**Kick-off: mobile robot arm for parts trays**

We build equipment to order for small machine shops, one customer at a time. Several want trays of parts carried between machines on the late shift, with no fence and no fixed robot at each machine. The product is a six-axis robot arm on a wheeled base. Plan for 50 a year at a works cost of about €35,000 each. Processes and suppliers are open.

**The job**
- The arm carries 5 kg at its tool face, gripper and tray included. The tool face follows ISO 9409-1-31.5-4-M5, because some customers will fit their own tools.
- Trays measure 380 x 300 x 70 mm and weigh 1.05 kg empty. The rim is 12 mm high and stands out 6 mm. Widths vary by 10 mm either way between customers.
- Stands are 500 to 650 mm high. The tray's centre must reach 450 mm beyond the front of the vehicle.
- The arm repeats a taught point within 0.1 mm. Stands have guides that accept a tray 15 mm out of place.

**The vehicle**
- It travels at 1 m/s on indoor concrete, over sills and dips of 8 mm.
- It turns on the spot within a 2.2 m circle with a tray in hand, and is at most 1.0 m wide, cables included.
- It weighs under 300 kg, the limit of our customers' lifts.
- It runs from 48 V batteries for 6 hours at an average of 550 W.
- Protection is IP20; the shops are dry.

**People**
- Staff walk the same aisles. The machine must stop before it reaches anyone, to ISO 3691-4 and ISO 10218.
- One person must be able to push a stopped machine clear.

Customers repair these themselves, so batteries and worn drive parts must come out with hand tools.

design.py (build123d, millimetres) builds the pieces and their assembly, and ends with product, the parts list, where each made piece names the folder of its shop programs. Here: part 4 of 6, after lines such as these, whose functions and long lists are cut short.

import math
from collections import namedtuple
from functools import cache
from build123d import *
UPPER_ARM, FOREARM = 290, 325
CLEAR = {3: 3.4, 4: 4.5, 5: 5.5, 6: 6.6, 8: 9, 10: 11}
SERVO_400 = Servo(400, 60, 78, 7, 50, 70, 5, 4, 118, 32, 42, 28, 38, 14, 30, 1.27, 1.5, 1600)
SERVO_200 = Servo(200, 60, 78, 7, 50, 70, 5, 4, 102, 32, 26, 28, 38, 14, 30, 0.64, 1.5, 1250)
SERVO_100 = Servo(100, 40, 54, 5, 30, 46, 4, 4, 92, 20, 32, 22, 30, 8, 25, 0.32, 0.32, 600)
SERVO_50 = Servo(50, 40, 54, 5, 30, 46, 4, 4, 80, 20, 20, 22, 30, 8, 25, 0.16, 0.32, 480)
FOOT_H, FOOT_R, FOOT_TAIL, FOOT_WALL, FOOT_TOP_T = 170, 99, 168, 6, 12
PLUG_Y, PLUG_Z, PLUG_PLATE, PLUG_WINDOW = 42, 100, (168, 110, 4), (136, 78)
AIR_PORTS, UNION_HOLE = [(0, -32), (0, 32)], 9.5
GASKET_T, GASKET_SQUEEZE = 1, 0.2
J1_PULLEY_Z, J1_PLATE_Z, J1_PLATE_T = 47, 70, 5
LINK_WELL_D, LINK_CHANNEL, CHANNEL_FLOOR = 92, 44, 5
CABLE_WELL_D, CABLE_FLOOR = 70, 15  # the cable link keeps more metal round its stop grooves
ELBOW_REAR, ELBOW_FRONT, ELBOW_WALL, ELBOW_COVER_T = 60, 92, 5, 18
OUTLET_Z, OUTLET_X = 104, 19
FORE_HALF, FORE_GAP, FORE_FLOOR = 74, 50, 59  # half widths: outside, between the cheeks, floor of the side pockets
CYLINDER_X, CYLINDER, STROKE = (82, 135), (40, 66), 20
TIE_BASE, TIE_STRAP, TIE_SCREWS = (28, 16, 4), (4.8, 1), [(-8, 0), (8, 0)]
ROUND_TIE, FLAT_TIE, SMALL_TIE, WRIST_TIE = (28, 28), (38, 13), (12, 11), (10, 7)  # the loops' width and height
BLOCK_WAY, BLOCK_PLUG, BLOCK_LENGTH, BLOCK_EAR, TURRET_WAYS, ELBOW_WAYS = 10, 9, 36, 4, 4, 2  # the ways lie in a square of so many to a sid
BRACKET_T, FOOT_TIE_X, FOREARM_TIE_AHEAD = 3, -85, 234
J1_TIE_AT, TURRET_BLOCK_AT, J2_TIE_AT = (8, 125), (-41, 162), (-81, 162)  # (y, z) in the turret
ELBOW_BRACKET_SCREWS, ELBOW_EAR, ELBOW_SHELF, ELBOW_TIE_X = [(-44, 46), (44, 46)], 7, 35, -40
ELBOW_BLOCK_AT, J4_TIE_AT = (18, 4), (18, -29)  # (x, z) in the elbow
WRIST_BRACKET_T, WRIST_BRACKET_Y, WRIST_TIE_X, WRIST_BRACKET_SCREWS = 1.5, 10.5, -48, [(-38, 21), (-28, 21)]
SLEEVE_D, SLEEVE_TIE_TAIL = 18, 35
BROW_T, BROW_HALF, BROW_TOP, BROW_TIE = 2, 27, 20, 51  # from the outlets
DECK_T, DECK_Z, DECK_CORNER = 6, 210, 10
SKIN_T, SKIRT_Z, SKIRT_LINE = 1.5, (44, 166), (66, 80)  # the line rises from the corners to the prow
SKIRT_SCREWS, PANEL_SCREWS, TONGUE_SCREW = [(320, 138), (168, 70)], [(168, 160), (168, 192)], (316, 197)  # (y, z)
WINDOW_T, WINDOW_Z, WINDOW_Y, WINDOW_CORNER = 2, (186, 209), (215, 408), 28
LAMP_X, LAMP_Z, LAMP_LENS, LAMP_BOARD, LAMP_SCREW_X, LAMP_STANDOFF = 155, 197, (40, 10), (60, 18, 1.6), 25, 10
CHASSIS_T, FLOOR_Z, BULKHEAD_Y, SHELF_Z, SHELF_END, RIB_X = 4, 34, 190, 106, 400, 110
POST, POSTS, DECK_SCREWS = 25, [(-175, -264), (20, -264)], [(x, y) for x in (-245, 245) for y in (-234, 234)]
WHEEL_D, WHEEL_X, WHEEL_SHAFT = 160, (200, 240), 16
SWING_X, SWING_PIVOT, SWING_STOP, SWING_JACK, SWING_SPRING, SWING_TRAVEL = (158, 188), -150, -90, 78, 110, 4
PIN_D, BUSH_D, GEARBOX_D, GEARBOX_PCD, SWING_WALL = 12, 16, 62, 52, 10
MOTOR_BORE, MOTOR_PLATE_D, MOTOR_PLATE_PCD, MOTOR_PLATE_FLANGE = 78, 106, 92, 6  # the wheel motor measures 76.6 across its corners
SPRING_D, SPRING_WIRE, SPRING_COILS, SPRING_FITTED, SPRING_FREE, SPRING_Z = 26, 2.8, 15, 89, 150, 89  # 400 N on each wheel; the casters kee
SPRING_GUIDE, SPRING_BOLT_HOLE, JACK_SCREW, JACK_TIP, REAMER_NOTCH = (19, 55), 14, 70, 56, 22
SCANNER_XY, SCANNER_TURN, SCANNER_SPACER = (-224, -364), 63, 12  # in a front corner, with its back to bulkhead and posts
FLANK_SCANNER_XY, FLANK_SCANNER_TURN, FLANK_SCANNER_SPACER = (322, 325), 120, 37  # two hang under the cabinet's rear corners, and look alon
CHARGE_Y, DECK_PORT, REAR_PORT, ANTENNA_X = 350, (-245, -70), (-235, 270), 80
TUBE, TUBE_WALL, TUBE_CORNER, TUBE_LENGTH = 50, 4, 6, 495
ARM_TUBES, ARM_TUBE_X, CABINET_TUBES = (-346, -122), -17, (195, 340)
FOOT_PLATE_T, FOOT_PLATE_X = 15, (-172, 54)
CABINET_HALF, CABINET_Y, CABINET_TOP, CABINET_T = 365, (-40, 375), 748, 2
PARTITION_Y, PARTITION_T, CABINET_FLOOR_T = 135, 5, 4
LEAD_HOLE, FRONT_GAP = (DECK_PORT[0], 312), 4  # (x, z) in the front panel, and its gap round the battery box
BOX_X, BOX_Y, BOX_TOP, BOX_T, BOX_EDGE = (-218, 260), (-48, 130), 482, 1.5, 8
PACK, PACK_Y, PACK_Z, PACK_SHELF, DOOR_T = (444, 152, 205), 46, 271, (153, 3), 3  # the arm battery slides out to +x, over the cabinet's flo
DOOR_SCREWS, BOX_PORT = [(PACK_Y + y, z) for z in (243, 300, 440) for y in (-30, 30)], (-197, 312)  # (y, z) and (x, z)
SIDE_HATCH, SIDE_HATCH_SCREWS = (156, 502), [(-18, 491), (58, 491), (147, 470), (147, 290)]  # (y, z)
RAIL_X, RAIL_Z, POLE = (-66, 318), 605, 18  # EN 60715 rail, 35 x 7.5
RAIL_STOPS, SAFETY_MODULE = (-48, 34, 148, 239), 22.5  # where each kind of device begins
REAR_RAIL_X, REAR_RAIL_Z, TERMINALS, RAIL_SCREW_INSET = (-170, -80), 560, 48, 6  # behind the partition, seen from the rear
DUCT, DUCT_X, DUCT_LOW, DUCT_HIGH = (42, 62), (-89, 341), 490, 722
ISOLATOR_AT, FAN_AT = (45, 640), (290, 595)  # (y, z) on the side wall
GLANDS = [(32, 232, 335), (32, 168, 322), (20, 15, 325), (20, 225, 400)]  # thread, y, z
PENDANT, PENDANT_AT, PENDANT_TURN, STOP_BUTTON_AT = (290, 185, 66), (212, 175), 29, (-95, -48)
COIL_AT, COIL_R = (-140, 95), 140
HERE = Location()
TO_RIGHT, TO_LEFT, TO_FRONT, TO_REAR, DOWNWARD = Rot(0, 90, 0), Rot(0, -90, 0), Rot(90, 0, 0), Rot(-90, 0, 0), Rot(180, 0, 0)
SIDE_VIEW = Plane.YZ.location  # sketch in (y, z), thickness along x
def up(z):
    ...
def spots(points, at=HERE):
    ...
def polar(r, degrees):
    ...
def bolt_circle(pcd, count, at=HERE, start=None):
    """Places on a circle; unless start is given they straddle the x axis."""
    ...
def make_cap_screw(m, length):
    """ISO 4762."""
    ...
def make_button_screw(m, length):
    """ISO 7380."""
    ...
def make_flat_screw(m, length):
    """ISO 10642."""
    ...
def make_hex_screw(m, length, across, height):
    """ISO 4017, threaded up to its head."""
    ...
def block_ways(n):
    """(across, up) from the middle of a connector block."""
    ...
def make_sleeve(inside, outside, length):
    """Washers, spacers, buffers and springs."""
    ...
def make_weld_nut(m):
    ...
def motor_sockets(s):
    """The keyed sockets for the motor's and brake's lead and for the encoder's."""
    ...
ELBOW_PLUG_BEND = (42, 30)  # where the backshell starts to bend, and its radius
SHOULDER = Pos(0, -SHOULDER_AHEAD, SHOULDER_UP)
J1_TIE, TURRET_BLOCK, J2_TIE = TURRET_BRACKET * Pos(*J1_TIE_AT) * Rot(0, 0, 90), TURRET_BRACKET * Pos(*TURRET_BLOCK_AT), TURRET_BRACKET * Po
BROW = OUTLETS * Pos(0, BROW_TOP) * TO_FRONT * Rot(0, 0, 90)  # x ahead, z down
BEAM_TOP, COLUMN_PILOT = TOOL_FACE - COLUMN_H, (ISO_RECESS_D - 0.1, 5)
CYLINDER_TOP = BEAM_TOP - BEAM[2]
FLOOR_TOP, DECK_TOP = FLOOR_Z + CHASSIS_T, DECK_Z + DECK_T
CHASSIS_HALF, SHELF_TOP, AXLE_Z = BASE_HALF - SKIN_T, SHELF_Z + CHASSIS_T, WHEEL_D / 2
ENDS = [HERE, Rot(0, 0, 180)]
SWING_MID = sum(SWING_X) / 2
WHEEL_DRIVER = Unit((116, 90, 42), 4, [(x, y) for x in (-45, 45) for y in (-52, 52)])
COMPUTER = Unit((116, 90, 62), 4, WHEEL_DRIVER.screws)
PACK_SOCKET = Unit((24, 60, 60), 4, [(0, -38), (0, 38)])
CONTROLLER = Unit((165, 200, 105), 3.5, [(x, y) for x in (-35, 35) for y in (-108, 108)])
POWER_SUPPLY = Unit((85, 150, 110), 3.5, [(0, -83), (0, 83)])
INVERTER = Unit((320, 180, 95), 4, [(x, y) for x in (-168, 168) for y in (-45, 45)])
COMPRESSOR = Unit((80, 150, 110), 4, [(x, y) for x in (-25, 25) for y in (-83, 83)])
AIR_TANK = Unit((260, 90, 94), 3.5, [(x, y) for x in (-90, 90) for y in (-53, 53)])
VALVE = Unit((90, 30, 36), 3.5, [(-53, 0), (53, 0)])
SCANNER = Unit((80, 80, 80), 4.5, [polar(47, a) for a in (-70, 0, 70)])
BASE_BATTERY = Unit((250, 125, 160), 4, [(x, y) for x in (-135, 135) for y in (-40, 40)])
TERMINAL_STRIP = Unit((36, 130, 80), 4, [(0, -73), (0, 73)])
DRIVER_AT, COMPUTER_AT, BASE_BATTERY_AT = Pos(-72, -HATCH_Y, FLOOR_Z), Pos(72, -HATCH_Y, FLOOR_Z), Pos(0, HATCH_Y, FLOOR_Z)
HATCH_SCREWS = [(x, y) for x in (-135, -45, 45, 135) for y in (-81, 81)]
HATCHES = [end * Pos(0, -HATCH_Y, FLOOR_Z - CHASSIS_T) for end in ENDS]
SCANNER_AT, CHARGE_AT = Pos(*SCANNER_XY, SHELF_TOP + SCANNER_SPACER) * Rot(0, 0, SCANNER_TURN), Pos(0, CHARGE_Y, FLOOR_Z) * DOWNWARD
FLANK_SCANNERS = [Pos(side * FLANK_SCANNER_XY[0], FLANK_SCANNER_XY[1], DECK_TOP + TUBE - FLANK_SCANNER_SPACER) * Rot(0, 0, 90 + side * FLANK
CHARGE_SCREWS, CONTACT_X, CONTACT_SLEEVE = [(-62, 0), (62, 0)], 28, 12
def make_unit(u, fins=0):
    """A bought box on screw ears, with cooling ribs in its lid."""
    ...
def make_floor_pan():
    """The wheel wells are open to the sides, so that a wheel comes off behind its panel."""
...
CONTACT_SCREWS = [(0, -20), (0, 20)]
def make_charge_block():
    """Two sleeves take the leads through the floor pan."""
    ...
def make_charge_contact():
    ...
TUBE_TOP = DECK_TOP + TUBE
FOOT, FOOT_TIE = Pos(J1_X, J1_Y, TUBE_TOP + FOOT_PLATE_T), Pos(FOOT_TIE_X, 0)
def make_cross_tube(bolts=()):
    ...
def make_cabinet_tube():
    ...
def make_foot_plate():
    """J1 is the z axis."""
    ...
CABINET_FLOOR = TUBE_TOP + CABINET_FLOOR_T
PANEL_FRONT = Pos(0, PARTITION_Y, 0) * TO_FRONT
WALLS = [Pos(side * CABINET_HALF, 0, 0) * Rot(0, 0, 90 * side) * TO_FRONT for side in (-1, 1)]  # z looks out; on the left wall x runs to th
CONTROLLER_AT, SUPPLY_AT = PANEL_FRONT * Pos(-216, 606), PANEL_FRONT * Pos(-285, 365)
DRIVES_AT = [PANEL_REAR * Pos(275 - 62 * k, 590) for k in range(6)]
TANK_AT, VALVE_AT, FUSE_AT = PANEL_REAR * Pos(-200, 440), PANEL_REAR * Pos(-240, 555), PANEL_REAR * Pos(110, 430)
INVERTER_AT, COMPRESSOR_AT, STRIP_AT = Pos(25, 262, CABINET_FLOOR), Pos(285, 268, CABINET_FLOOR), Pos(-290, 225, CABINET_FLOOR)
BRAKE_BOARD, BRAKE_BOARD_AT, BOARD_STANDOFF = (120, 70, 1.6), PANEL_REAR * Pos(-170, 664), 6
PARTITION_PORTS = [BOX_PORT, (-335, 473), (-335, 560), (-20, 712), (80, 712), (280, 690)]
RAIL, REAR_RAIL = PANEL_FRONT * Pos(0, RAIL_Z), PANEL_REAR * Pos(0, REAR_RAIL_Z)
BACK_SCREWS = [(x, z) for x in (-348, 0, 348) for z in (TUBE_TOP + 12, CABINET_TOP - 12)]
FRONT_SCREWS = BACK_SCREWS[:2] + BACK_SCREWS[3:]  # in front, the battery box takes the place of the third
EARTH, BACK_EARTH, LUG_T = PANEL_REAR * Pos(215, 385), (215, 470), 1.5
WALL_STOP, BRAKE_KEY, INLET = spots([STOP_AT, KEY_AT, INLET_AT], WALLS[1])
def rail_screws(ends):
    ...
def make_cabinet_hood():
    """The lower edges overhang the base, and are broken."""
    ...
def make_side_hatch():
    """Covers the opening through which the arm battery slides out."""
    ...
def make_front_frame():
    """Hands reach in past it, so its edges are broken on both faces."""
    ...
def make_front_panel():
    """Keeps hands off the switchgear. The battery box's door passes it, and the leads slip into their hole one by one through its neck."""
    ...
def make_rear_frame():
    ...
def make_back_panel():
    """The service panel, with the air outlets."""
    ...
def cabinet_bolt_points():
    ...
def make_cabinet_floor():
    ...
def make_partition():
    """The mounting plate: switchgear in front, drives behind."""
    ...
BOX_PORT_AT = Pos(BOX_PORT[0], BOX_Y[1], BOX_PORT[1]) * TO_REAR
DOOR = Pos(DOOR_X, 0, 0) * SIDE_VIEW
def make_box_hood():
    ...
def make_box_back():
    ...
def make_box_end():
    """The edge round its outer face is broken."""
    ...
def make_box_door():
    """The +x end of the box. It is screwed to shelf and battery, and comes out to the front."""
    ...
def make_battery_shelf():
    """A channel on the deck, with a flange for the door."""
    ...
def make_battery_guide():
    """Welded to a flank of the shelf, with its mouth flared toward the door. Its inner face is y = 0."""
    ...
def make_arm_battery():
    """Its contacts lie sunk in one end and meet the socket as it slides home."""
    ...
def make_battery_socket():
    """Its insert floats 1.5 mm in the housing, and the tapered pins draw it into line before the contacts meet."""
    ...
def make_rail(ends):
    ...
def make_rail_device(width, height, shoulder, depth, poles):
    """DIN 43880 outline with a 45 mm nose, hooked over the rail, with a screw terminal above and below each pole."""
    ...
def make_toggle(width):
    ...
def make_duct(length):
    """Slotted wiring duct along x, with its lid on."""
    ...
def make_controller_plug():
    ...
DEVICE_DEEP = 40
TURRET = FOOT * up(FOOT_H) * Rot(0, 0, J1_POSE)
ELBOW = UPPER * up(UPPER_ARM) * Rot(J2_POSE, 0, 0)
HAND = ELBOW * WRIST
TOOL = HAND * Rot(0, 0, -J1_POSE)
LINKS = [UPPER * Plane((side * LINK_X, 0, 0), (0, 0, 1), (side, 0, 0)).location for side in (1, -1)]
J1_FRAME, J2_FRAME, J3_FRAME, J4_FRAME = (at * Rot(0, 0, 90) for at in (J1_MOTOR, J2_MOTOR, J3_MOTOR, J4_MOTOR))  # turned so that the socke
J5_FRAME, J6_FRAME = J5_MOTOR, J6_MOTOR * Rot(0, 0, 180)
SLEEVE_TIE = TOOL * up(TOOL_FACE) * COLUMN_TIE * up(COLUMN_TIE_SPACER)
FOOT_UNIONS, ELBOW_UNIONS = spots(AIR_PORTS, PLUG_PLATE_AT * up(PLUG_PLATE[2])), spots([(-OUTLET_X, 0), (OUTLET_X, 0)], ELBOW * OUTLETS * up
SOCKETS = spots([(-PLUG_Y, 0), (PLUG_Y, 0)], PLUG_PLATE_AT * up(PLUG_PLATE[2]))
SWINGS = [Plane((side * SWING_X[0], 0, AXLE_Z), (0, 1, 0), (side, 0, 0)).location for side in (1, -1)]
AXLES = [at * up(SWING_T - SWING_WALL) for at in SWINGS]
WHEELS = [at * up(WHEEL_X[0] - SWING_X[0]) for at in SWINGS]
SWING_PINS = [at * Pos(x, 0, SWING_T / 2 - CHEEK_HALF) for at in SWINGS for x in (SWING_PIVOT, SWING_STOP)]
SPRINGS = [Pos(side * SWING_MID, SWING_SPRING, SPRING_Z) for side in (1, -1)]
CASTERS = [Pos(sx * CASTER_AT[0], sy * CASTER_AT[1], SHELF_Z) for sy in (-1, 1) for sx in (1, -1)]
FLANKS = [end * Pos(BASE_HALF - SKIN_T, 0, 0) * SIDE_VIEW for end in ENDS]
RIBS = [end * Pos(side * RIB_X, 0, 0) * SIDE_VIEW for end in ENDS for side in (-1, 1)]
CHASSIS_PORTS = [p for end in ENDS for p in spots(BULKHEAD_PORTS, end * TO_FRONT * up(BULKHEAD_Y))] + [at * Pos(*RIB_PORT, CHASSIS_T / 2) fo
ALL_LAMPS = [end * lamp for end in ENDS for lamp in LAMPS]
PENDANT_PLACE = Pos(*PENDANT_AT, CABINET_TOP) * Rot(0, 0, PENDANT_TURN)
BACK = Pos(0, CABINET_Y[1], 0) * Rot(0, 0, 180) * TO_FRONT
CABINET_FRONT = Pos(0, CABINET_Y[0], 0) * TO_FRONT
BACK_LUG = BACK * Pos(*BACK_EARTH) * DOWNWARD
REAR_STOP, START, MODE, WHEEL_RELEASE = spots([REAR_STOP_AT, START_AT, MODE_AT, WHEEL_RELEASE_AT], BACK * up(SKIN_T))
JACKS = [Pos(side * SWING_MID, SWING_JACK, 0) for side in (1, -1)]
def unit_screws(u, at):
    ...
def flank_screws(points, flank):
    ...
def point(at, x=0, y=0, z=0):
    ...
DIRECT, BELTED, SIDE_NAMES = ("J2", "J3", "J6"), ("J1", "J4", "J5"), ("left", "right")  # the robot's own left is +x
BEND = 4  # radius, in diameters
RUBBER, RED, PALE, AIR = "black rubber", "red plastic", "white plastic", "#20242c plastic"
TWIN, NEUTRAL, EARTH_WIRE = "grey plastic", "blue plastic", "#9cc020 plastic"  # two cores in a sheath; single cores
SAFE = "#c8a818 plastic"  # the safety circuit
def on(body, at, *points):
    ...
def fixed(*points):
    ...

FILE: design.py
def cable(d, finish, corners, bend=BEND):
    """Runs straight from corner to corner, (body, point), and rounds each corner with an arc."""
    legs = [b - a for (_, a), (_, b) in zip(corners, corners[1:])]
    ways = [leg.normalized() for leg in legs]
    halves = [0, *(math.tan(math.radians(a.get_angle(b)) / 2) for a, b in zip(ways, ways[1:])), 0]
    room = [leg.length / max(a + b, 0.01) for leg, a, b in zip(legs, halves, halves[1:])]
    stations = [(*corners[0], ways[0])]
    for k, (body, corner) in enumerate(corners[1:-1], 1):
        r, before, after = min(bend * d, room[k - 1], room[k]), ways[k - 1], ways[k]
        stations.append((body, corner - before * r * halves[k], before))
        if halves[k] > 0.4:
            stations.append((body, corner + (after - before).normalized() * r * (math.hypot(1, halves[k]) - 1), (before + after).normalized()))
        stations.append((body, corner + after * r * halves[k], after))
    stations.append((*corners[-1], ways[-1]))
    apart = [s for s, following in zip(stations, stations[1:]) if (following[1] - s[1]).length > 1] + stations[-1:]
    return {"d": d, "finish": finish, "through": [[body, [round(v, 2) for v in p], [round(v, 4) for v in w]] for body, p, w in apart]}


LANE, STAGGER = 3, 2.2  # in the upper arm the leads lie in two staggered rows
SOCKET_BACK = 10 - FOOT_TAIL - GASKET_T + GASKET_SQUEEZE


def strand(k):
    """Where the k-th lead lies in a round bundle."""
    return polar(2.9 * math.sqrt(k + 0.5), 137.5 * k)


def through_foot(k, start):
    """From the plug plate through the tie on the foot plate, round a loop, up the hollow shaft of J1 and into the turret's first tie; the twist spreads over the 450 mm between the two."""
    (x, y), low, (tie_y, tie_z) = strand(k), TIE_BASE[2] + ROUND_TIE[1] / 2, J1_TIE_AT
    drop = -104 if start[2] > PLUG_Z + 20 else -138  # the upper air tube first clears the backup battery
    return (on("base", FOOT, start, (drop, *start[1:]), (FOOT_TIE_X - 27, y, low - x), (67 + x, y, low - x), (67 + x, y, 72 + x / 2), (x, y, 120 + x / 2))
            + on("turret", TURRET, (x, y, J1_PULLEY_Z + 22), (x, y + tie_y, tie_z - 16)))


@cache
def block_way(k):
    """The free way of the turret's block that lies nearest to the k-th lead."""
    taken, (x, y) = [block_way(n) for n in range(k)], strand(k)
    return min((w for w in block_ways(TURRET_WAYS) if w not in taken), key=lambda w: math.dist(w, (1.5 * y, 1.5 * x)))


def to_block(k, start):
    (x, y), (u, v) = strand(k), block_way(k)
    return through_foot(k, start) + on("turret", TURRET, (x, y + J1_TIE_AT[0], TURRET_BLOCK_AT[1] + u)) + on("turret", TURRET * TURRET_BLOCK, (BLOCK_LENGTH / 2, u, TURRET_WAYS * BLOCK_WAY / 2 + v))


def from_block(k):
    """Out of the turret's block, and gathered in the tie of J2."""
    (u, v), middle, loop = block_way(k), TURRET_WAYS * BLOCK_WAY / 2, TIE_BASE[2] + ROUND_TIE[1] / 2
    return (on("turret", TURRET * TURRET_BLOCK, *[(-BLOCK_LENGTH / 2 - x, u, middle + v) for x in (0, 5)])
            + on("turret", TURRET * J2_TIE, *[(x, 0.58 * u, loop + 0.58 * v) for x in (4, -16)]))


def socket_pin(side, k):
    y, z = polar(11, 51 * k)
    return SOCKET_BACK, side * PLUG_Y + y, PLUG_Z + z


def band(lane):
    return lane * LANE, STAGGER if lane % 2 else -STAGGER


def to_elbow(lane):
    """Through the neck, under the J2 motor and up the cable link; the leads gather on the axis in each trunnion, and lie slack on both sides of the link's tie."""
    (y, row), tie, high = band(lane), CHANNEL_FLOOR + TIE_BASE[2] + FLAT_TIE[1] / 2, CABLE_FLOOR + 5
    return (on("turret", TURRET * SHOULDER, (-12 - y, y, -38 + row), (-68, y, -40 + row), (-95, y / 2, row - 4))
            + on("cable link", LINKS[1], (-row, y / 2, high + row), (64, y, high + row), (100, y, tie + row - 3), (128, y, tie + row), (162, y, tie + row), (190, y, tie + row - 3),
                 (226, y, high + row), (UPPER_ARM - row, y / 2, high + row))
            + on("elbow", ELBOW, (-83, y / 2, 3 - row)))


def over_j3(lane, x):
    y, row = band(lane)
    return x, y, ELBOW_SHELF + TIE_BASE[2] + FLAT_TIE[1] / 2 - row


def past_tie(lane, x):
    return to_elbow(lane) + on("elbow", ELBOW, over_j3(lane, ELBOW_TIE_X - 17), over_j3(lane, x))


def elbow_way(u, v):
    """(x, y) of a way in the elbow's block; u and v are -1 or 1."""
    return ELBOW_BLOCK_AT[0] + u * BLOCK_WAY / 2, ELBOW_REAR - BLOCK_WAY + v * BLOCK_WAY / 2


def to_elbow_block(lane, u, v):
    x, y = elbow_way(u, v)
    return past_tie(lane, x) + on("elbow", ELBOW, (x, y, over_j3(lane, x)[2]), (x, y, ELBOW_BLOCK_AT[1] + BLOCK_LENGTH / 2))


def to_forearm(u, v):
    """From the elbow's block through the tie of J4, round under the J3 motor, along the hollow shaft and into the forearm's tie."""
    (tie_x, tie_z), loop, s, q = J4_TIE_AT, TIE_BASE[2] + SMALL_TIE[1] / 2, 2.6 * u, -2.6 * v
    x, y, low, side = tie_x + s, ELBOW_REAR - loop - q, tie_z - 17 + q, s - FORE_FLOOR - loop
    return (on("elbow", ELBOW, (*elbow_way(u, v), ELBOW_BLOCK_AT[1] - BLOCK_LENGTH / 2), (x, y, tie_z + 3), (x, y, low), (x, 10, low), (s - 52, 2, low + 3), (s - 52, q - 48, low + 3), (s, q - 48, q))
            + on("forearm", ELBOW, (s, -155 - s, q), (-42, -160 - s, q), (side, -206, q), (side, -FOREARM_TIE_AHEAD - 21, q)))


def to_j5(u):
    """Back from the forearm's tie and in at the window."""
    x = 2.6 * u - FORE_FLOOR - TIE_BASE[2] - SMALL_TIE[1] / 2
    return to_forearm(u, -1) + on("forearm", ELBOW, (x, -FOREARM_TIE_AHEAD - 21, 33), (x, -208, 33), (x, -178 - 2 * u, 14 + 2 * u))


def to_wrist(u):
    """One loose turn round the J5 axis under the cover, which winds and unwinds, and then through the trunnion into the wrist's tie."""
    x, r, s = 2.4 * u - 79, 30, 2.5 * u
    turn = [(x + 4, 46 - FOREARM, -r), (x, -r - FOREARM, -r), (x, -r - FOREARM, r), (x, r + 7 - FOREARM, r), (x, r + 7 - FOREARM, s)]
    y = WRIST_BRACKET_Y - WRIST_BRACKET_T - 2.6
    return to_forearm(u, 1) + on("forearm", ELBOW, *turn) + on("wrist", HAND, (x, y, s), (WRIST_TIE_X - 8, y, s))


def to_outlet(lane, x):
    return past_tie(lane, -21) + on("elbow", ELBOW, (-27, x / 4, 66), (-34, 2 + x / 4, 84), (-22, 2 + x / 4, 109), (x, -26, 108), (x, -56, OUTLET_Z), (x, -ELBOW_FRONT, OUTLET_Z))


def arm_leads():
    """A lead for motor and brake, and one for the encoder, to each axis; a lead and two air tubes for the gripper; the backup battery's pair.
    Those of J1 unplug at its motor; all others part at the turret's block, and those of J5 and J6 again at the elbow's."""
    shoulder, tie_y = TURRET * SHOULDER, J1_TIE_AT[0]
    motors = [("turret", J2_FRAME, SERVO_400), ("elbow", J3_FRAME, SERVO_200), ("elbow", J4_FRAME, SERVO_100), ("forearm", J5_FRAME, SERVO_100), ("wrist", J6_FRAME, SERVO_50)]
    power = [
        [on("turret", shoulder, (-23, 62, -52), (-23, 35, -32))],
        [past_tie(3, -10) + on("elbow", ELBOW, (-10, 52, 40), (-6, 50, 12))],
        [past_tie(-5, -23)],
        [to_elbow_block(1, 1, -1), to_j5(1) + on("forearm", ELBOW, (-34, -163, 15), (0, -160, 15))],
        [to_elbow_block(2, -1, 1), to_wrist(-1) + on("wrist", HAND, (WRIST_TIE_X + 8, 6, -2.5))]]
    encoder = [
        [on("turret", shoulder, (-36, 66, -56), (-50, 42, -24), (-70, 44, 0))],
        [to_elbow(5) + on("elbow", ELBOW, (-70, 25, 0))],
        [past_tie(-1, -23) + on("elbow", ELBOW, (-30, 22, 60))],
        [to_elbow_block(4, -1, -1), to_j5(-1) + on("forearm", ELBOW, (-36, -168, 11))],
        [to_elbow_block(0, 1, 1), to_wrist(1) + on("wrist", HAND, (-33, 6, 2.5), (-35, 0, 41))]]

    def lead(k, d, finish, start, runs):
        return [cable(d, finish, run) for run in [to_block(k, start), from_block(k) + runs[0], *runs[1:]]]

    def to_motor(k, d, finish, side, runs):
        body, at, s = motors[k % 5]
        return lead(k, d, finish, socket_pin(side, k % 5), [*runs[:-1], runs[-1] + [(body, (at * motor_sockets(s)[side < 0]).position)]])

    def to_j1(k, d, finish, side, z, *run):
        x, y = strand(k)
        return cable(d, finish, through_foot(k, socket_pin(side, 5)) + on("turret", TURRET, (x, y + tie_y, z), *run) + [("turret", (J1_FRAME * motor_sockets(SERVO_400)[side < 0]).position)])

    return [*[c for k, runs in enumerate(power) for c in to_motor(k, 6 if motors[k][2].side == 60 else 5, RED, 1, runs)],
            *[c for k, runs in enumerate(encoder, 5) for c in to_motor(k, 4, PALE, -1, runs)],
            *lead(10, 3, RUBBER, socket_pin(-1, 6), [to_outlet(-3, 0) + on("elbow", ELBOW, (0, -118, OUTLET_Z), SLEEVE[0])]),
            *[c for k, (u, v), lane, x in zip((11, 12), AIR_PORTS, (-4, -2), (-OUTLET_X, OUTLET_X)) for c in lead(k, 4, AIR, (-FOOT_TAIL - 4, -u, PLUG_Z + v), [to_outlet(lane, x)])],
            to_j1(13, 6, RED, 1, 152, (46, 18, 152)), to_j1(14, 4, PALE, -1, 188, (24, 24, 188)),
            *[cable(1.5, finish, on("base", FOOT, (28 - FOOT_TAIL, -9, z), (28 - FOOT_TAIL, 17 - PLUG_Y, z), (SOCKET_BACK, 17 - PLUG_Y, z))) for finish, z in ((RED, PLUG_Z + 3), (RUBBER, PLUG_Z - 3))]]


SLEEVE = [point(BROW, BROW_TIE + x, 0, BROW_T + SLEEVE_D / 2) for x in (-8, 24)] + [(58, -232, 98), (138, -375, 100), (138, -445, 35), (55, -420, -60)]


def gripper_lines():
    """A sleeve carries the gripper's lead and tubes past forearm and wrist; its two ties take the pull, and the lines lie slack beyond them.
    They branch to the two cylinders at Y pieces in its end, which aren't drawn."""
    top, held = CYLINDER_TOP - 18, on("gripper", SLEEVE_TIE, *[(x, 0, TIE_BASE[2] + SLEEVE_D / 2) for x in (-28, 14)])
    return [cable(SLEEVE_D, RUBBER, on("elbow", ELBOW, *SLEEVE[:2]) + on("forearm", ELBOW, *SLEEVE[2:5]) + on("wrist", ELBOW, SLEEVE[5]) + held, 8),
            *[cable(4, AIR, on("elbow", ELBOW, (x, -ELBOW_FRONT, OUTLET_Z), (x, -114, OUTLET_Z), SLEEVE[0]), 8) for x in (-OUTLET_X, OUTLET_X)],
            *[cable(d, finish, held[1:] + on("gripper", TOOL, (side * 4, -54 - 2 * k, BEAM_TOP - 6 - 3 * k), (side * x, -58, top - 12 * k), (side * x, -CYLINDER[0] / 2, top - 12 * k)), 6)
              for side in (-1, 1) for k, (d, finish, x) in enumerate([(4, AIR, 92), (4, AIR, 125), (3, RUBBER, 107)])]]


def coil(centre, r, z, turns, start, rise, shrink=0):
    """Corners of a cable that lies in loose turns, eight to a turn; negative turns go clockwise."""
    reach = 1 / math.cos(math.radians(22.5))
    return [(centre[0] + x, centre[1] + y, z + rise * k / 8) for k in range(round(8 * abs(turns)))
            for x, y in [polar(reach * (r - shrink * k / 8), start + math.copysign(45 * k + 22.5, turns))]]


def outer_cables():
    """The arm's two cables, whose spare length lies coiled beside the foot, its air tubes and the pendant's lead."""
    wall, strip, lie, top = -CABINET_HALF, STRIP_AT.position.X - TERMINAL_STRIP.size[0] / 2, DECK_TOP + 11, CABINET_TOP + 5
    (_, y3, z3), (_, y4, z4) = GLANDS[2:]
    spare = (135, sum(ARM_TUBES) / 2)
    runs = []
    for k, ((_, y, z), socket) in enumerate(zip(GLANDS, SOCKETS[::-1])):
        px, py, pz = point(socket, 0, -ELBOW_PLUG_BEND[1] - 20, sum(ELBOW_PLUG_BEND))
        r = 76 - 12 * k
        runs.append(cable(18, RUBBER, fixed((strip, y, z), (wall - 42, y, z), (wall - 126 + 2 * k, y, z), (wall - 95 + 20 * k, -20, 270 - 25 * k), (-330, spare[1] + r - 4, lie + 2), (-120, spare[1] + r, lie),
                                            *coil(spare, r, lie, -1.5, 90, 19), (px, max(py, spare[1] - r + 4), 246), (px, py, pz)), 12))
    tubes = [cable(4, PALE, fixed((x, PARTITION_Y + PARTITION_T + VALVE.size[2], 555), (x, 305, 555), (x, 305, z4), (-285, 305, z4), (-300, y4 + u / 4, z4), (wall - 26, y4 + u / 4, z4), (wall - 75, y4 + u / 4, z4), (wall - 45, 40, 290),
                                  (-335 - 2 * u, -230, 240), (-330 - 2 * u, -380, 270), (-250 - u, -350, 300 + u), point(union, z=135 + u), point(union)), 14)
             for x, u, union in zip((225, 255), (-10, 10), FOOT_UNIONS)]
    lead = on("base", PENDANT_PLACE, (-60, PENDANT[1] / 2, 30), (-60, PENDANT[1] / 2 + 70, 28)) + fixed(
        (-20, 250, top + 30), *coil((COIL_AT[0] + 60, COIL_AT[1] - 7), 62, top, 0.875, 150, 0), *coil(COIL_AT, COIL_R - 24, top + 2, 3.25, 90, 4, -8),
        (-300, -10, top + 10), (wall - 60, -10, top), (wall - 140, y3, 480), (wall - 110, y3, z3), (wall - 30, y3, z3), (wall + 55, y3, z3), (wall + 55, y3 - 3, z3 + 50), (-276, 19, 495), (-276, 19, 545))
    return [*runs, *tubes, cable(9, RUBBER, lead, 16)]


def port(k, x=0, z=0, rearward=True):
    """Through the k-th hole of the partition."""
    u, v = PARTITION_PORTS[k]
    return [(u + x, PARTITION_Y + y, v + z) for y in (-15, 28)[::1 if rearward else -1]]


def to_scanner(at, turn):
    """Into a socket in its back, clear of the beam."""
    return [point(at * Rot(0, 0, -turn), r, 0, 22) for r in (90, SCANNER.size[0] / 2)]


def to_flank_scanner(side, turn, y):
    """Between deck and cabinet floor, and down beside the base."""
    (x, near, z), socket = to_scanner(FLANK_SCANNERS[side < 0], side * turn)
    return [(x, y, TUBE_TOP - TUBE / 2), (x, near, z), socket]


def deck_way(k, z):
    """Seven leads lie round an eighth in the deck's front hole."""
    x, y = polar(8.5, 360 * k / 7 - 90)
    return DECK_PORT[0] + x, DECK_PORT[1] + y, z


def through_panel(x, y):
    """From inside the cabinet through the front panel to above (x, y) in the deck's front hole; the foremost lead lies on top."""
    z = LEAD_HOLE[1] + DECK_PORT[1] - y
    return [(x, -18, z), (x, y, z)]


def cabinet_wiring():
    y, behind = PARTITION_Y - 30, PARTITION_Y + PARTITION_T
    inverter_top = CABINET_FLOOR + INVERTER.size[2]
    strip_x, strip_top = STRIP_AT.position.X, CABINET_FLOOR + TERMINAL_STRIP.size[2]
    drives, drive_top, drive_foot = [at.position.X for at in DRIVES_AT], 670, 510
    rcd, breakers, contactors, relay = RAIL_STOPS
    extension, monitor = relay + SAFETY_MODULE, relay + 2 * SAFETY_MODULE
    high, low = RAIL_Z + 43, RAIL_Z - 43
    (gx, gz), board = BOX_PORT, behind + BOARD_STANDOFF + BRAKE_BOARD[2]

    (_, deck_y), (rear_x, rear_y), base_x, (earth_x, earth_y, earth_z) = DECK_PORT, REAR_PORT, BASE_BATTERY.size[0] / 2, EARTH.position

    def wire(d, finish, *corners):
        return cable(d, finish, fixed(*corners))

    def loop(x0, z0, x1, z1, to, depth=y):
        return wire(3, RUBBER, (x0, depth, z0), (x0, depth, to), (x1, depth, to), (x1, depth, z1))

    def from_battery(x, z, to):
        return [(gx + x, PACK_Y + PACK_SOCKET.size[1] / 2, gz + z), (gx + x, to, gz + z)]

    def to_base(k, x):
        """From the safety relay along the level duct, down beside the battery box and through the deck."""
        depth = 90 + 6 * k
        return [(x, depth, RAIL_Z - 48), (x, depth, 505), (-117 - 3 * k, depth, 505), (-117 - 3 * k, 20 + 6 * k, 494), (-228, 20 + 6 * k, 494), (-228, 20 + 6 * k, 330 - 6 * k), *through_panel(*deck_way(k, 0)[:2]), deck_way(k, 178)]

    def to_rear(k, x):
        """From the top of a safety module through the partition."""
        (u, v), depth = polar(8, 45 * k), 94 - 3.5 * k
        return [(x, depth, relay_top), (x, depth, PARTITION_PORTS[5][1] + v), *port(5, u, v)]

    def to_isolator(k, depth):
        inside, turn = through_panel(*deck_way(k, 0)[:2])
        return [deck_way(k, 176), turn, inside, (-350, 14 * k - 85, inside[2]), (-350, 14 * k - 85, 420), (-355, depth, 540), (-355, depth, ISOLATOR_AT[1] - 32)]

    def fused(k, end):
        """Out of the k-th fused terminal, at the top (1) or the bottom (-1)."""
        return [point(REAR_RAIL, (sum(REAR_RAIL_X) - TERMINALS) / 2 + 6 * k + 3, end * v, 25) for v in (31, 52)]

    relay_top, contactor_top, contactor_foot = RAIL_Z + 48, RAIL_Z + 39, RAIL_Z - 39
    wall_stop, brake_key, inlet, rear_stop, release = (point(at, z=-DEVICE_DEEP) for at in (WALL_STOP, BRAKE_KEY, INLET, REAR_STOP, WHEEL_RELEASE))
    driver_top, panel = FLOOR_Z + WHEEL_DRIVER.size[2], [REAR_STOP, START, MODE, WHEEL_RELEASE]
    (port_x, port_z), tank_top = BULKHEAD_PORTS[1], TANK_AT.position.Z + AIR_TANK.size[1] / 2
    return [
        wire(6, RED, *from_battery(-4, 5, 190), (-190, 190, 430), (-155, behind + 20, 430)),
        wire(6, RED, (-110, behind + 32, 430), (-110, behind + 70, 430), (-330, behind + 70, 473), (-330, 55, 473), (-330, 55, ISOLATOR_AT[1] - 32)),
        wire(6, RED, (-342, 40, ISOLATOR_AT[1] - 32), (-342, 40, 473), (-340, 250, 473), (-100, 250, 420), (-100, 250, inverter_top)),
        wire(6, RUBBER, *from_battery(4, 5, 270), (gx + 4, 270, 410), (-115, 270, 410), (-115, 270, inverter_top)),
        wire(6, RED, (-322, 30, ISOLATOR_AT[1] - 32), (-322, 30, 500), (-305, 60, 480), (-305, 60, 440)),
        wire(6, RUBBER, (-125, 290, inverter_top), (-125, 290, 420), (-335, 230, 465), (-335, 110, 465), (-318, 75, 465), (-318, 75, 440)),
        wire(4, TWIN, (-base_x, 78, 178), (-160, 78, 178), *to_isolator(4, 22)),
        wire(5, RED, (-60, BASE_BATTERY_AT.position.Y - BASE_BATTERY.size[1] / 2, 180), (-60, -30, 180), *to_isolator(5, 34)),
        wire(5, RED, (-60, -100, driver_top), (-60, -100, 186), (-130, -100, 186), *to_isolator(6, 46)),
        wire(10, RUBBER, (*PACK_PORT, PACK_Z), (*PACK_PORT, 160), (-base_x - 12, 66, 160), (-base_x, 66, 160)),
        wire(9, RUBBER, *from_battery(0, -5, 230), (-165, 300, 400), (200, 330, 400), (280, *inlet[1:]), inlet),
        wire(5, SAFE, *to_base(0, relay + 9), (-port_x, deck_y - 10, 170), (-port_x + 5, -150, port_z - 5), (-port_x + 5, -235, port_z - 5), *to_scanner(SCANNER_AT, 30)),
        *[wire(5, SAFE, *to_rear(k, extension + 11), (276, 300, 674 + side * 3), (rear_x + 6 * side, 300 + 3 * side, 470), (rear_x + 6 * side, rear_y - 4, 330), (rear_x + 6 * side, rear_y - 4, TUBE_TOP - TUBE / 2),
               *to_flank_scanner(side, 35, 246)) for k, side in ((6, 1), (5, -1))],
        wire(4, SAFE, *to_base(1, extension + 16.5), (-110, deck_y + 7, 172), (-110, -120, 150), (-110, -120, driver_top)),
        *[wire(4, PALE, *to_base(k, monitor + 9), (x, deck_y + 4 * k + 4, 176), (x, -93, 150), (x, -93, driver_top)) for k, x in ((2, -118), (3, -102))],
        wire(4, SAFE, *to_rear(3, relay + 18), (274, behind + 60, 696), (drives[-1], 218, 704), (drives[-1], 218, drive_top)),
        *[wire(4, SAFE, (a + 12, 218, drive_top), (a + 12, 218, 692), (b - 12, 218, 692), (b - 12, 218, drive_top)) for a, b in zip(drives, drives[1:])],
        wire(4, SAFE, (relay + 5, 72, relay_top), (relay + 5, 72, wall_stop[2]), (290, *wall_stop[1:]), wall_stop),
        wire(7, SAFE, *to_rear(1, extension + 5), (286, 305, 700), (-200, 303, 692), (rear_stop[0], 303, rear_stop[2]), rear_stop),
        *[wire(4, SAFE, point(a, -5, 0, -DEVICE_DEEP), point(a, -5, 0, -DEVICE_DEEP - 18), point(b, 5, 0, -DEVICE_DEEP - 18), point(b, 5, 0, -DEVICE_DEEP)) for a, b in zip(panel, panel[1:])],
        *[wire(3, SAFE, (extension + 4, depth, relay_top), (extension + 4, depth, z), (contactors + x, depth, z), (contactors + x, depth, contactor_top)) for x, depth, z in ((85, y + 16, 667), (40, y + 21, 671))],
        wire(3, SAFE, (contactors + 85, y + 16, contactor_foot), (contactors + 85, y + 16, 548), (contactors + 40, y + 16, 548), (contactors + 40, y + 16, contactor_foot)),
        wire(4, TWIN, *to_rear(4, extension + 17), (262, behind + 48, 684), (222, behind + 48, 670), (222, board + 8, 670)),
        wire(4, TWIN, (extension + 17, y - 25, RAIL_Z - 48), (extension + 17, y - 25, 541), (extension + 17, brake_key[1], 541), (extension + 17, *brake_key[1:]), brake_key),
        wire(4, TWIN, *fused(0, 1), (146, behind + 62, 612), (280, behind + 62, 660), *to_rear(7, relay + 12)[::-1]),
        wire(4, TWIN, *fused(7, 1), (76, behind + 25, 625), (76, behind + 25, 690), (drives[-1], behind + 25, 690), (drives[-1], behind + 25, drive_top)),
        *[wire(4, TWIN, (a + 14, behind + 25, drive_top), (a + 14, behind + 25, 688), (b - 14, behind + 25, 688), (b - 14, behind + 25, drive_top)) for a, b in zip(drives, drives[1:])],
        wire(4, TWIN, *fused(6, 1), (110, 312, 612), (release[0], 312, 640), (release[0], 312, release[2]), release),
        wire(4, TWIN, (release[0] - 4, release[1], release[2] - 6), (release[0] - 4, 318, release[2] - 6), (rear_x, 318, 470), (rear_x, rear_y + 6, 330), (rear_x, rear_y + 6, port_z + 7),
             (-port_x - 3, rear_y - 20, port_z + 7), (-port_x - 3, 150, port_z + 7), (-port_x - 12, 40, 140), (-90, -120, 140), (-90, -120, driver_top)),
        wire(5, TWIN, (310, behind + AIR_TANK.size[2], 455), (310, 270, 455), (310, 270, CABINET_FLOOR + COMPRESSOR.size[2])),
        wire(3, NEUTRAL, (rcd + 9, y, low), (rcd + 9, y, 543), (rcd - 13, y, 543), (rcd - 13, y - 15, 690), (-20, y - 15, 705), (-20, behind + 25, 705), (drives[4], 185, 705), (drives[4], 185, drive_top)),
        *[wire(3, finish, (a + 12, depth, drive_top), (a + 12, depth, 688), (b - 12, depth, 688), (b - 12, depth, drive_top)) for a, b in zip(drives, drives[1:]) for finish, depth in ((NEUTRAL, 185), (EARTH_WIRE, 250))],
        *[wire(3, EARTH_WIRE, (earth_x + dx, earth_y + 1.5, earth_z + dz), *run) for dx, dz, run in [
            (4.5, 0, [(earth_x + 35, earth_y + 6, earth_z), (-130, 220, earth_z), (-130, 220, inverter_top)]),
            (-4.5, 0, [(earth_x - 35, earth_y + 6, earth_z), (strip_x + 8, 168, earth_z), (strip_x + 8, 168, strip_top)]),
            (0, 4.5, [(earth_x, earth_y + 6, earth_z + 35), (drives[1] - 15, 200, 465), (drives[1] - 15, 200, drive_foot)]),
            (0, -4.5, [(earth_x, earth_y + 6, earth_z - 45), (earth_x, 300, 330), (earth_x, CABINET_Y[1] - 6, 420), point(BACK_LUG, 0, 4.5, 1.5)])]],
        wire(7, PALE, (-58, 310, inverter_top), (-58, 310, 712), (-24, 240, 712), (-24, y - 5, 712), (-24, y - 5, high)),
        loop(rcd + 60, low, contactors + 10, RAIL_Z - 39, 545), loop(contactors + 10, RAIL_Z + 39, contactors + 55, RAIL_Z + 39, 668), loop(contactors + 55, RAIL_Z - 39, breakers + 99, low, 542, y - 10),
        *[loop(breakers + POLE * k + 4, low, breakers + POLE * k + 32, low, 548, y + 10 + 5 * (k % 2)) for k in range(5)],
        *[wire(3, RUBBER, (breakers + POLE * (k + 0.5), y - 12, high), (breakers + POLE * (k + 0.5), y - 12, 700), *port(4, 3.5 * k - 9), (x, 200 + 4 * k, 712), (x, 200 + 4 * k, drive_top)) for k, x in enumerate(drives)],
        *[wire(d, finish, (x, 230 + dy, drive_foot), (x, 230 + dy, 490 - 2 * k), (strip_x, 175 + 18 * k + dy / 3, 400), (strip_x, 175 + 18 * k + dy / 3, strip_top)) for k, x in enumerate(drives) for d, finish, dy in ((4, RED, 0), (3, PALE, 20))],
        *[wire(4, "green plastic", (a + 12, 270, drive_top), (a + 12, 270, 692), (b - 12, 270, 692), (b - 12, 270, drive_top)) for a, b in zip(drives, drives[1:])],
        wire(4, "green plastic", (-298, 90, 566), (-335, 90, 566), (-335, 200, 566), (-300, 200, 566)),
        wire(7, TWIN, (-265, 60, 440), (-265, 60, 506)),
        wire(7, TWIN, (-255, 45, 440), (-255, 45, 485), (-331, 60, 500), *port(2, 4, -6), (-314, 205, 548), (-314, 312, 548), (125, 312, 506), (125, behind + 25, 506), (125, behind + 25, REAR_RAIL_Z - 31)),
        loop(relay + 6, RAIL_Z + 48, contactors + 72, RAIL_Z + 39, 672), loop(relay + 14, RAIL_Z + 48, contactors + 32, RAIL_Z + 39, 680, y + 12),
        wire(4, PALE, (-254, 19, 667), (-254, 19, 734), (-100, 60, 734), (relay + 11, 60, 734), (relay + 11, 85, 690), (relay + 11, 85, RAIL_Z + 48)),
        *[wire(4, RUBBER, *fused(k, 1), *run) for k, run in [
            (4, [(122, 326, 612), (122, 326, 725), (-350, 326, 725), (-350, 326, FAN_AT[1] + 60)]),
            (2, [(134, 210, 612), (310, 210, 600), (310, 200, tank_top)]),
            (3, [(128, 250, 612), (300, 250, 700), (350, 250, 700), (350, 250, FAN_AT[1] + 60)])]],
        wire(5, PALE, (-160, 80, 706), (-160, 80, 732), (-60, 68, 732), (-16, 90, 712), (-16, behind + 45, 712), (176, behind + 45, 691), (176, board, 691)),
        wire(5, RUBBER, (170, board, 640), (170, 300, 640), (150, 330, 480), (strip_x + 8, 282, 420), (strip_x + 8, 282, strip_top)),
        wire(3, RUBBER, (200, board, 640), (200, behind + 45, 640), (240, behind + 25, 600), (240, behind + 25, 570)),
        wire(6, AIR, (270, 300, CABINET_FLOOR + COMPRESSOR.size[2]), (270, 300, 440), (270, behind + AIR_TANK.size[2], 440)),
        wire(6, AIR, (240, behind + 20, 485), (240, behind + 20, 540)),
        wire(5, PALE, (-232, 50, 506), (-232, 50, 318), *through_panel(*DECK_PORT), (*DECK_PORT, 176), (40, -150, 170), (40, -150, FLOOR_Z + COMPUTER.size[2]))]

def base_wiring():
    """The leads of lamps, antenna and rear scanners cross the scanners' plane close to the bulkheads, outside the fields."""

    def wire(d, finish, *corners):
        return cable(d, finish, fixed(*corners))

    driver_top, computer_top = FLOOR_Z + WHEEL_DRIVER.size[2], FLOOR_Z + COMPUTER.size[2]
    battery_x, battery_y = BASE_BATTERY.size[0] / 2, BASE_BATTERY_AT.position.Y - BASE_BATTERY.size[1] / 2
    port_x, port_z = BULKHEAD_PORTS[1]
    lamp_y = WINDOW_Y[1] - WINDOW_T - LAMP_STANDOFF - LAMP_BOARD[2]
    to_end = {-1: lambda x: [(72 + x / 4, -135, computer_top), (72 + x / 4, -135, port_z), (x, -165, port_z)],
              1: lambda x: [(72 + x / 4, -100, computer_top), (72 + x / 4, -100, port_z), (x, 20, port_z)]}
    return [
        wire(5, RUBBER, (-50, battery_y, 160), (-50, -100, 160), (-50, -100, driver_top)),
        wire(5, PALE, (-30, -135, driver_top), (-30, -135, 125), (30, -135, 125), (30, -135, computer_top)),
        *[cable(d, finish, fixed((x, -85, driver_top), (x, -85, 140), (side * u, 0, 150)) + on(f"{name} swing arm", HERE, (side * u, 0, AXLE_Z + rise)))
          for name, side in zip(SIDE_NAMES, (1, -1)) for d, finish, u, rise, x in ((6, RUBBER, 50, 30, -77 + 16 * side), (4, PALE, 19, 24, -110 + 8 * side))],
        *[wire(4, TWIN, *to_end[end](side * port_x), (side * port_x, end * 208, port_z), (side * port_x, end * 226, LAMP_Z), (side * LAMP_X, end * 360, LAMP_Z), (side * LAMP_X, end * lamp_y, LAMP_Z)) for end in (-1, 1) for side in (-1, 1)],
        wire(5, RUBBER, *to_end[-1](6 - port_x), (6 - port_x, -290, port_z), *to_scanner(SCANNER_AT, 48)),
        *[wire(5, RUBBER, *to_end[1](x), (x, 150, z), (x, y, z), (REAR_PORT[0] + 6 * side, y, z), (REAR_PORT[0] + 6 * side, y, TUBE_TOP - TUBE / 2 - 4), *to_flank_scanner(side, 52, 238))
          for side, x, y, z in ((1, 3 - port_x, REAR_PORT[1] - 5, port_z - 7), (-1, -7 - port_x, REAR_PORT[1] - 3, port_z - 2))],
        wire(4, PALE, (60, battery_y, 170), (60, -90, 170), (60, -90, computer_top)),
        wire(3, RUBBER, (75, -155, computer_top), (75, -155, port_z), (0, -165, port_z), (0, -208, port_z), (0, -226, LAMP_Z), (-4, -292, LAMP_Z), (ANTENNA_X, -340, LAMP_Z), (ANTENNA_X, WINDOW_T + ANTENNA[2] - WINDOW_Y[1], LAMP_Z)),
        *[wire(5, finish, (side * battery_x, 80, 110), (side * (battery_x + 22), 80, 110), (side * (battery_x + 20), 135, 70), (side * port_x, 170, 70), (side * port_x, BULKHEAD_Y + 50, 70), (side * CONTACT_X, BULKHEAD_Y + 50, 70), (side * CONTACT_X, CHARGE_Y, 70), (side * CONTACT_X, CHARGE_Y, FLOOR_Z - CHARGE_BLOCK_T))
          for finish, side in ((RED, 1), (RUBBER, -1))]]


if __name__ == "__main__":
    assembly = Compound(children=[
        # chassis
        up(FLOOR_Z) * make_floor_pan(),  # Floor pan-1
        *[at * make_bulkhead() for at in ENDS],  # Bulkhead
        *[at * make_shelf_rib() for at in RIBS],  # Shelf rib
        *[at * make_caster_shelf() for at in ENDS],  # Caster shelf
        *[at * make_deck_post() for at in spots(post_points(), up(SHELF_TOP))],  # Deck post
        *[Pos(side * SWING_MID + x, 0, 0) * SIDE_VIEW * make_swing_cheek() for side in (1, -1) for x in (-CHEEK_HALF, CHEEK_HALF - CHASSIS_T)],  # Swing cheek
        *[p * make_weld_nut(6) for at in CASTERS for p in caster_screw_places(at * up(CHASSIS_T))],  # Caster nut
        *[p * DOWNWARD * make_weld_nut(6) for p in spots(DECK_SCREWS, up(DECK_Z - CHASSIS_T))],  # Deck nut
        *[at * make_grommet(CHASSIS_T) for at in CHASSIS_PORTS],  # Chassis grommet
        # wheel drives and casters
        *[at * make_swing_arm() for at in SWINGS],  # Swing arm
        *[at * Pos(SWING_PIVOT, 0) * face * make_swing_bush() for at in SWINGS for face in (DOWNWARD, up(SWING_T))],  # Swing bush
        *[at * make_swing_pin() for at in SWING_PINS],  # Swing pin
        *[at * up(PIN_GRIP + 0.02) * make_e_clip() for at in SWING_PINS],  # Swing pin clip
        *[at * make_sleeve(SPRING_D - 2 * SPRING_WIRE, SPRING_D, SPRING_FITTED) for at in SPRINGS],  # Wheel spring
        *[at * up(SPRING_FITTED) * make_spring_cap() for at in SPRINGS],  # Spring cap
        *[at * up(SPRING_FITTED + 4) * make_cap_screw(8, 160) for at in SPRINGS],  # Spring bolt
        *[at * up(FLOOR_TOP - SPRING_Z) * make_nut(13, 6.8, 8) for at in SPRINGS],  # Spring bolt jam nut
        *[at * up(FLOOR_Z - SPRING_Z) * DOWNWARD * make_nut(13, 9.2, 8) for at in SPRINGS],  # Spring bolt nut
        *[at * up(JACK_TIP + JACK_SCREW) * make_hex_screw(8, JACK_SCREW, 13, 5.3) for at in JACKS],  # Jack screw
        *[at * up(AXLE_Z + SWING_TAIL / 2) * make_nut(13, 4, 8) for at in JACKS],  # Jack screw nut
        *[at * make_wheel_motor() for at in AXLES],  # Wheel motor
        *[at * make_wheel_shaft() for at in AXLES],  # Wheel motor shaft
        *[p * make_cap_screw(5, 16) for at in SWINGS for p in bolt_circle(GEARBOX_PCD, 4, at * up(SWING_T))],  # Wheel motor screw
        *[at * make_wheel_motor_plate() for at in AXLES],  # Wheel motor plate
        *[p * make_cap_screw(5, 16) for at in SWINGS for p in bolt_circle(MOTOR_PLATE_PCD, 4, at * up(SWING_T + MOTOR_PLATE_FLANGE))],  # Wheel motor plate screw
        *[at * make_wheel_hub() for at in WHEELS],  # Wheel hub
        *[at * make_tyre() for at in WHEELS],  # Tyre
        *[at * up(WHEEL_X[1] - WHEEL_X[0] - 10) * make_sleeve(CLEAR[6], 24, 2) for at in WHEELS],  # Wheel washer
        *[at * up(WHEEL_X[1] - WHEEL_X[0] - 8) * make_cap_screw(6, 16) for at in WHEELS],  # Wheel screw with thread lock
        *[at * make_caster_plate() for at in CASTERS],  # Caster plate
        *[at * make_caster_fork() for at in CASTERS],  # Caster fork
        *[at * CASTER_AXLE * make_caster_wheel() for at in CASTERS],  # Caster wheel
        *[p * make_cap_screw(6, 16) for at in CASTERS for p in caster_screw_places(at * up(-4) * DOWNWARD)],  # Caster screw
        # electrics of the base
        *[at * make_floor_hatch() for at in HATCHES],  # Floor hatch
        *[p * DOWNWARD * make_button_screw(4, 8) for at in HATCHES for p in spots(HATCH_SCREWS, at)],  # Hatch screw
        BASE_BATTERY_AT * make_unit(BASE_BATTERY),  # Base battery-1
        DRIVER_AT * make_unit(WHEEL_DRIVER, 10),  # Wheel driver-1
        COMPUTER_AT * make_unit(COMPUTER, 10),  # Navigation computer-1
        *[at * make_cap_screw(4, 8) for at in unit_screws(WHEEL_DRIVER, DRIVER_AT) + unit_screws(COMPUTER, COMPUTER_AT) + unit_screws(BASE_BATTERY, BASE_BATTERY_AT)],  # Base unit screw
        *[at * make_scanner() for at in [SCANNER_AT, *FLANK_SCANNERS]],  # Safety scanner
        *[p * make_sleeve(4.3, 8, SCANNER_SPACER) for p in spots(SCANNER.screws, SCANNER_AT * up(-SCANNER_SPACER))],  # Scanner spacer
        *[p * make_cap_screw(4, 20) for p in unit_screws(SCANNER, SCANNER_AT)],  # Scanner screw
        *[p * make_sleeve(4.3, 8, FLANK_SCANNER_SPACER) for at in FLANK_SCANNERS for p in spots(SCANNER.screws, at * up(-FLANK_SCANNER_SPACER))],  # Flank scanner spacer
        *[p * make_cap_screw(4, 45) for at in FLANK_SCANNERS for p in unit_screws(SCANNER, at)],  # Flank scanner screw
        CHARGE_AT * make_charge_block(),  # Charge block-1
        *[CHARGE_AT * Pos(x, 0, CHARGE_BLOCK_T) * make_charge_contact() for x in (-CONTACT_X, CONTACT_X)],  # Charge contact
        *[p * make_cap_screw(3, 6) for x in (-CONTACT_X, CONTACT_X) for p in spots(CONTACT_SCREWS, CHARGE_AT * Pos(x, 0, 5) * DOWNWARD)],  # Contact screw
        *[at * make_button_screw(4, 12) for at in spots(CHARGE_SCREWS, CHARGE_AT * up(CHARGE_BLOCK_T))],  # Charge block screw
        # shells of the base
        *[at * make_slot_window() for at in ENDS],  # Slot window
        ANTENNA_AT * make_antenna(),  # Antenna-1
        *[at * make_lamp_lens() for at in ALL_LAMPS],  # Lamp lens
        *[at * up(LAMP_STANDOFF + LAMP_BOARD[2]) * DOWNWARD * make_lamp_board() for at in ALL_LAMPS],  # Lamp board
        *[at * Pos(x, 0, LAMP_STANDOFF + LAMP_BOARD[2]) * make_tapping_screw() for at in ALL_LAMPS for x in (-LAMP_SCREW_X, LAMP_SCREW_X)],  # Lamp screw
        *[at * make_skirt() for at in ENDS],  # Skirt
        *[at * make_rubbing_strip() for at in ENDS],  # Rubbing strip
        *[p * make_button_screw(4, 8) for flank in FLANKS for p in flank_screws(SKIRT_SCREWS, flank)],  # Skirt screw
        *[at * make_side_panel() for at in FLANKS],  # Side panel
        *[p * make_button_screw(4, 6) for flank in FLANKS for p in flank_screws(PANEL_SCREWS, flank)],  # Panel screw
        *[p * up(-SKIN_T - CHASSIS_T) * make_window_insert() for flank in FLANKS for p in flank_screws([TONGUE_SCREW], flank)],  # Window insert
        *[p * make_button_screw(4, 8) for flank in FLANKS for p in flank_screws([TONGUE_SCREW], flank)],  # Tongue screw
        # deck frame and battery box
        up(DECK_Z) * make_deck(),  # Deck-1
        *[Pos(ARM_TUBE_X, y, DECK_TOP + TUBE / 2) * make_cross_tube() for y in ARM_TUBES],  # Arm tube
        *[Pos(0, y, DECK_TOP + TUBE / 2) * make_cabinet_tube() for y in CABINET_TUBES],  # Cabinet tube
        *[p * DOWNWARD * make_weld_nut(8) for p in spots(cabinet_bolt_points(), up(TUBE_TOP - TUBE_WALL))],  # Cabinet nut
        FOOT * up(-FOOT_PLATE_T) * make_foot_plate(),  # Foot plate-1
        *[at * make_flat_screw(6, 16) for at in spots(deck_screw_points(), up(DECK_TOP))],  # Deck screw
        *[at * make_grommet(DECK_T) for at in spots([DECK_PORT, PACK_PORT, REAR_PORT], up(DECK_TOP))],  # Deck grommet
        HERE * make_battery_shelf(),  # Battery shelf-1
        *[Pos(0, PACK_Y, PACK_Z) * over * Pos(0, PACK_SHELF[0] / 2) * make_battery_guide() for over in (HERE, DOWNWARD)],  # Battery guide
        PACK_SOCKET_AT * make_battery_socket(),  # Battery socket-1
        *[at * make_cap_screw(4, 8) for at in unit_screws(PACK_SOCKET, PACK_SOCKET_AT)],  # Battery socket screw
        PACK_AT * make_arm_battery(),  # Arm battery-1
        HERE * make_box_hood(),  # Battery box-1
        HERE * make_box_back(),  # Battery box back-1
        Pos(BOX_X[0], 0, 0) * SIDE_VIEW * make_box_end(),  # Battery box end-1
        DOOR * make_box_door(),  # Battery box door-1
        *[at * make_button_screw(4, 10) for at in spots(DOOR_SCREWS, DOOR * up(DOOR_T))],  # Battery door screw
        *[at * make_cap_screw(4, 8) for at in spots(BOX_SCREWS, up(DECK_TOP + BOX_T))],  # Battery box screw
        BOX_PORT_AT * make_grommet(BOX_T),  # Box grommet-1
        # cabinet
        HERE * make_cabinet_hood(),  # Cabinet hood-1
        up(TUBE_TOP) * make_cabinet_floor(),  # Cabinet floor-1
        Pos(*REAR_PORT, CABINET_FLOOR) * make_grommet(CABINET_FLOOR_T),  # Floor grommet-1
        PANEL_FRONT * make_partition(),  # Partition-1
        *[at * make_grommet(PARTITION_T) for at in spots(PARTITION_PORTS, PANEL_FRONT)],  # Partition grommet
        Pos(0, CABINET_Y[0] + CABINET_T, 0) * TO_FRONT * make_front_frame(),  # Front frame-1
        *[p * DOWNWARD * make_weld_nut(4) for p in spots(FRONT_SCREWS, CABINET_FRONT * up(-CABINET_T))],  # Front panel nut
        CABINET_FRONT * make_front_panel(),  # Front panel-1
        CABINET_FRONT * Pos(*LEAD_HOLE, SKIN_T) * make_grommet(SKIN_T),  # Panel grommet-1
        *[at * make_button_screw(4, 8) for at in spots(FRONT_SCREWS, CABINET_FRONT * up(SKIN_T))],  # Front panel screw
        BACK * up(-CABINET_T) * make_rear_frame(),  # Rear frame-1
        *[p * DOWNWARD * make_weld_nut(4) for p in spots(BACK_SCREWS, BACK * up(-CABINET_T))],  # Back panel nut
        BACK * make_back_panel(),  # Back panel-1
        *[at * make_button_screw(4, 8) for at in spots(BACK_SCREWS, BACK * up(SKIN_T))],  # Back panel screw
        *[p * DOWNWARD * make_weld_nut(4) for p in spots(SIDE_HATCH_SCREWS, WALLS[1] * up(-CABINET_T))],  # Side hatch nut
        WALLS[1] * make_side_hatch(),  # Side hatch-1
        *[at * make_button_screw(4, 8) for at in spots(SIDE_HATCH_SCREWS, WALLS[1] * up(CABINET_T))],  # Side hatch screw
        *[at * make_cap_screw(8, 16) for at in spots(cabinet_bolt_points(), up(CABINET_FLOOR))],  # Cabinet bolt
        *[at * make_sleeve(4.3, 9, LUG_T) for at in [EARTH, BACK_LUG]],  # Earth lug
        EARTH * up(LUG_T) * make_cap_screw(4, 6),  # Earth screw-1
        BACK_LUG * up(-SKIN_T) * DOWNWARD * make_button_screw(4, 8),  # Panel earth screw-1
        BACK_LUG * up(LUG_T) * make_nut(7, 3.2, 4),  # Panel earth nut-1
        RAIL * make_rail(RAIL_X),  # Mounting rail-1
        REAR_RAIL * make_rail(REAR_RAIL_X),  # Rear rail-1
        *[at * make_button_screw(4, 6) for at in spots(rail_screws(RAIL_X), RAIL * up(1)) + spots(rail_screws(REAR_RAIL_X), REAR_RAIL * up(1))],  # Rail screw
        RAIL * Pos(RAIL_STOPS[0], 0) * make_rail_device(4 * POLE, 86, 56, 77, 4),  # Residual current breaker-1
        RAIL * Pos(RAIL_STOPS[0], 0) * make_toggle(2 * POLE),  # Residual current toggle-1
        *[at * make_rail_device(POLE, 86, 56, 77, 1) for at in [RAIL * Pos(RAIL_STOPS[1] + k * POLE, 0) for k in range(6)]],  # Drive breaker
        *[at * make_toggle(POLE) for at in [RAIL * Pos(RAIL_STOPS[1] + k * POLE, 0) for k in range(6)]],  # Breaker toggle
        *[at * make_rail_device(2.5 * POLE, 78, 62, 84, 4) for at in [RAIL * Pos(RAIL_STOPS[2] + k * 2.5 * POLE, 0) for k in range(2)]],  # Contactor
        RAIL * Pos(RAIL_STOPS[3], 0) * make_rail_device(SAFETY_MODULE, 96, 70, 92, 3),  # Safety relay-1
        RAIL * Pos(RAIL_STOPS[3] + SAFETY_MODULE, 0) * make_rail_device(SAFETY_MODULE, 96, 70, 92, 4),  # Safety extension-1
        RAIL * Pos(RAIL_STOPS[3] + 2 * SAFETY_MODULE, 0) * make_rail_device(SAFETY_MODULE, 96, 70, 92, 2),  # Speed monitor-1
        REAR_RAIL * Pos((sum(REAR_RAIL_X) - TERMINALS) / 2, 0) * make_rail_device(TERMINALS, 62, 38, 48, 8),  # Terminal block-1
        *[PANEL_FRONT * Pos(x, DUCT_LOW) * Rot(0, 0, 90) * make_duct(DUCT_HIGH - DUCT_LOW) for x in DUCT_X],  # Upright duct
        PANEL_FRONT * Pos(DUCT_X[0] + DUCT[0] / 2 + 1, DUCT_LOW + DUCT[0] / 2) * make_duct(DUCT_X[1] - DUCT_X[0] - DUCT[0] - 2),  # Level duct-1
        CONTROLLER_AT * make_unit(CONTROLLER, 3),  # Arm controller-1
        *[at * make_controller_plug() for at in spots([(-60, -45), (-38, -42), (14, -25), (-38, 45)], CONTROLLER_AT * up(CONTROLLER.size[2]))],  # Controller plug
        SUPPLY_AT * make_unit(POWER_SUPPLY, 6),  # Power supply-1
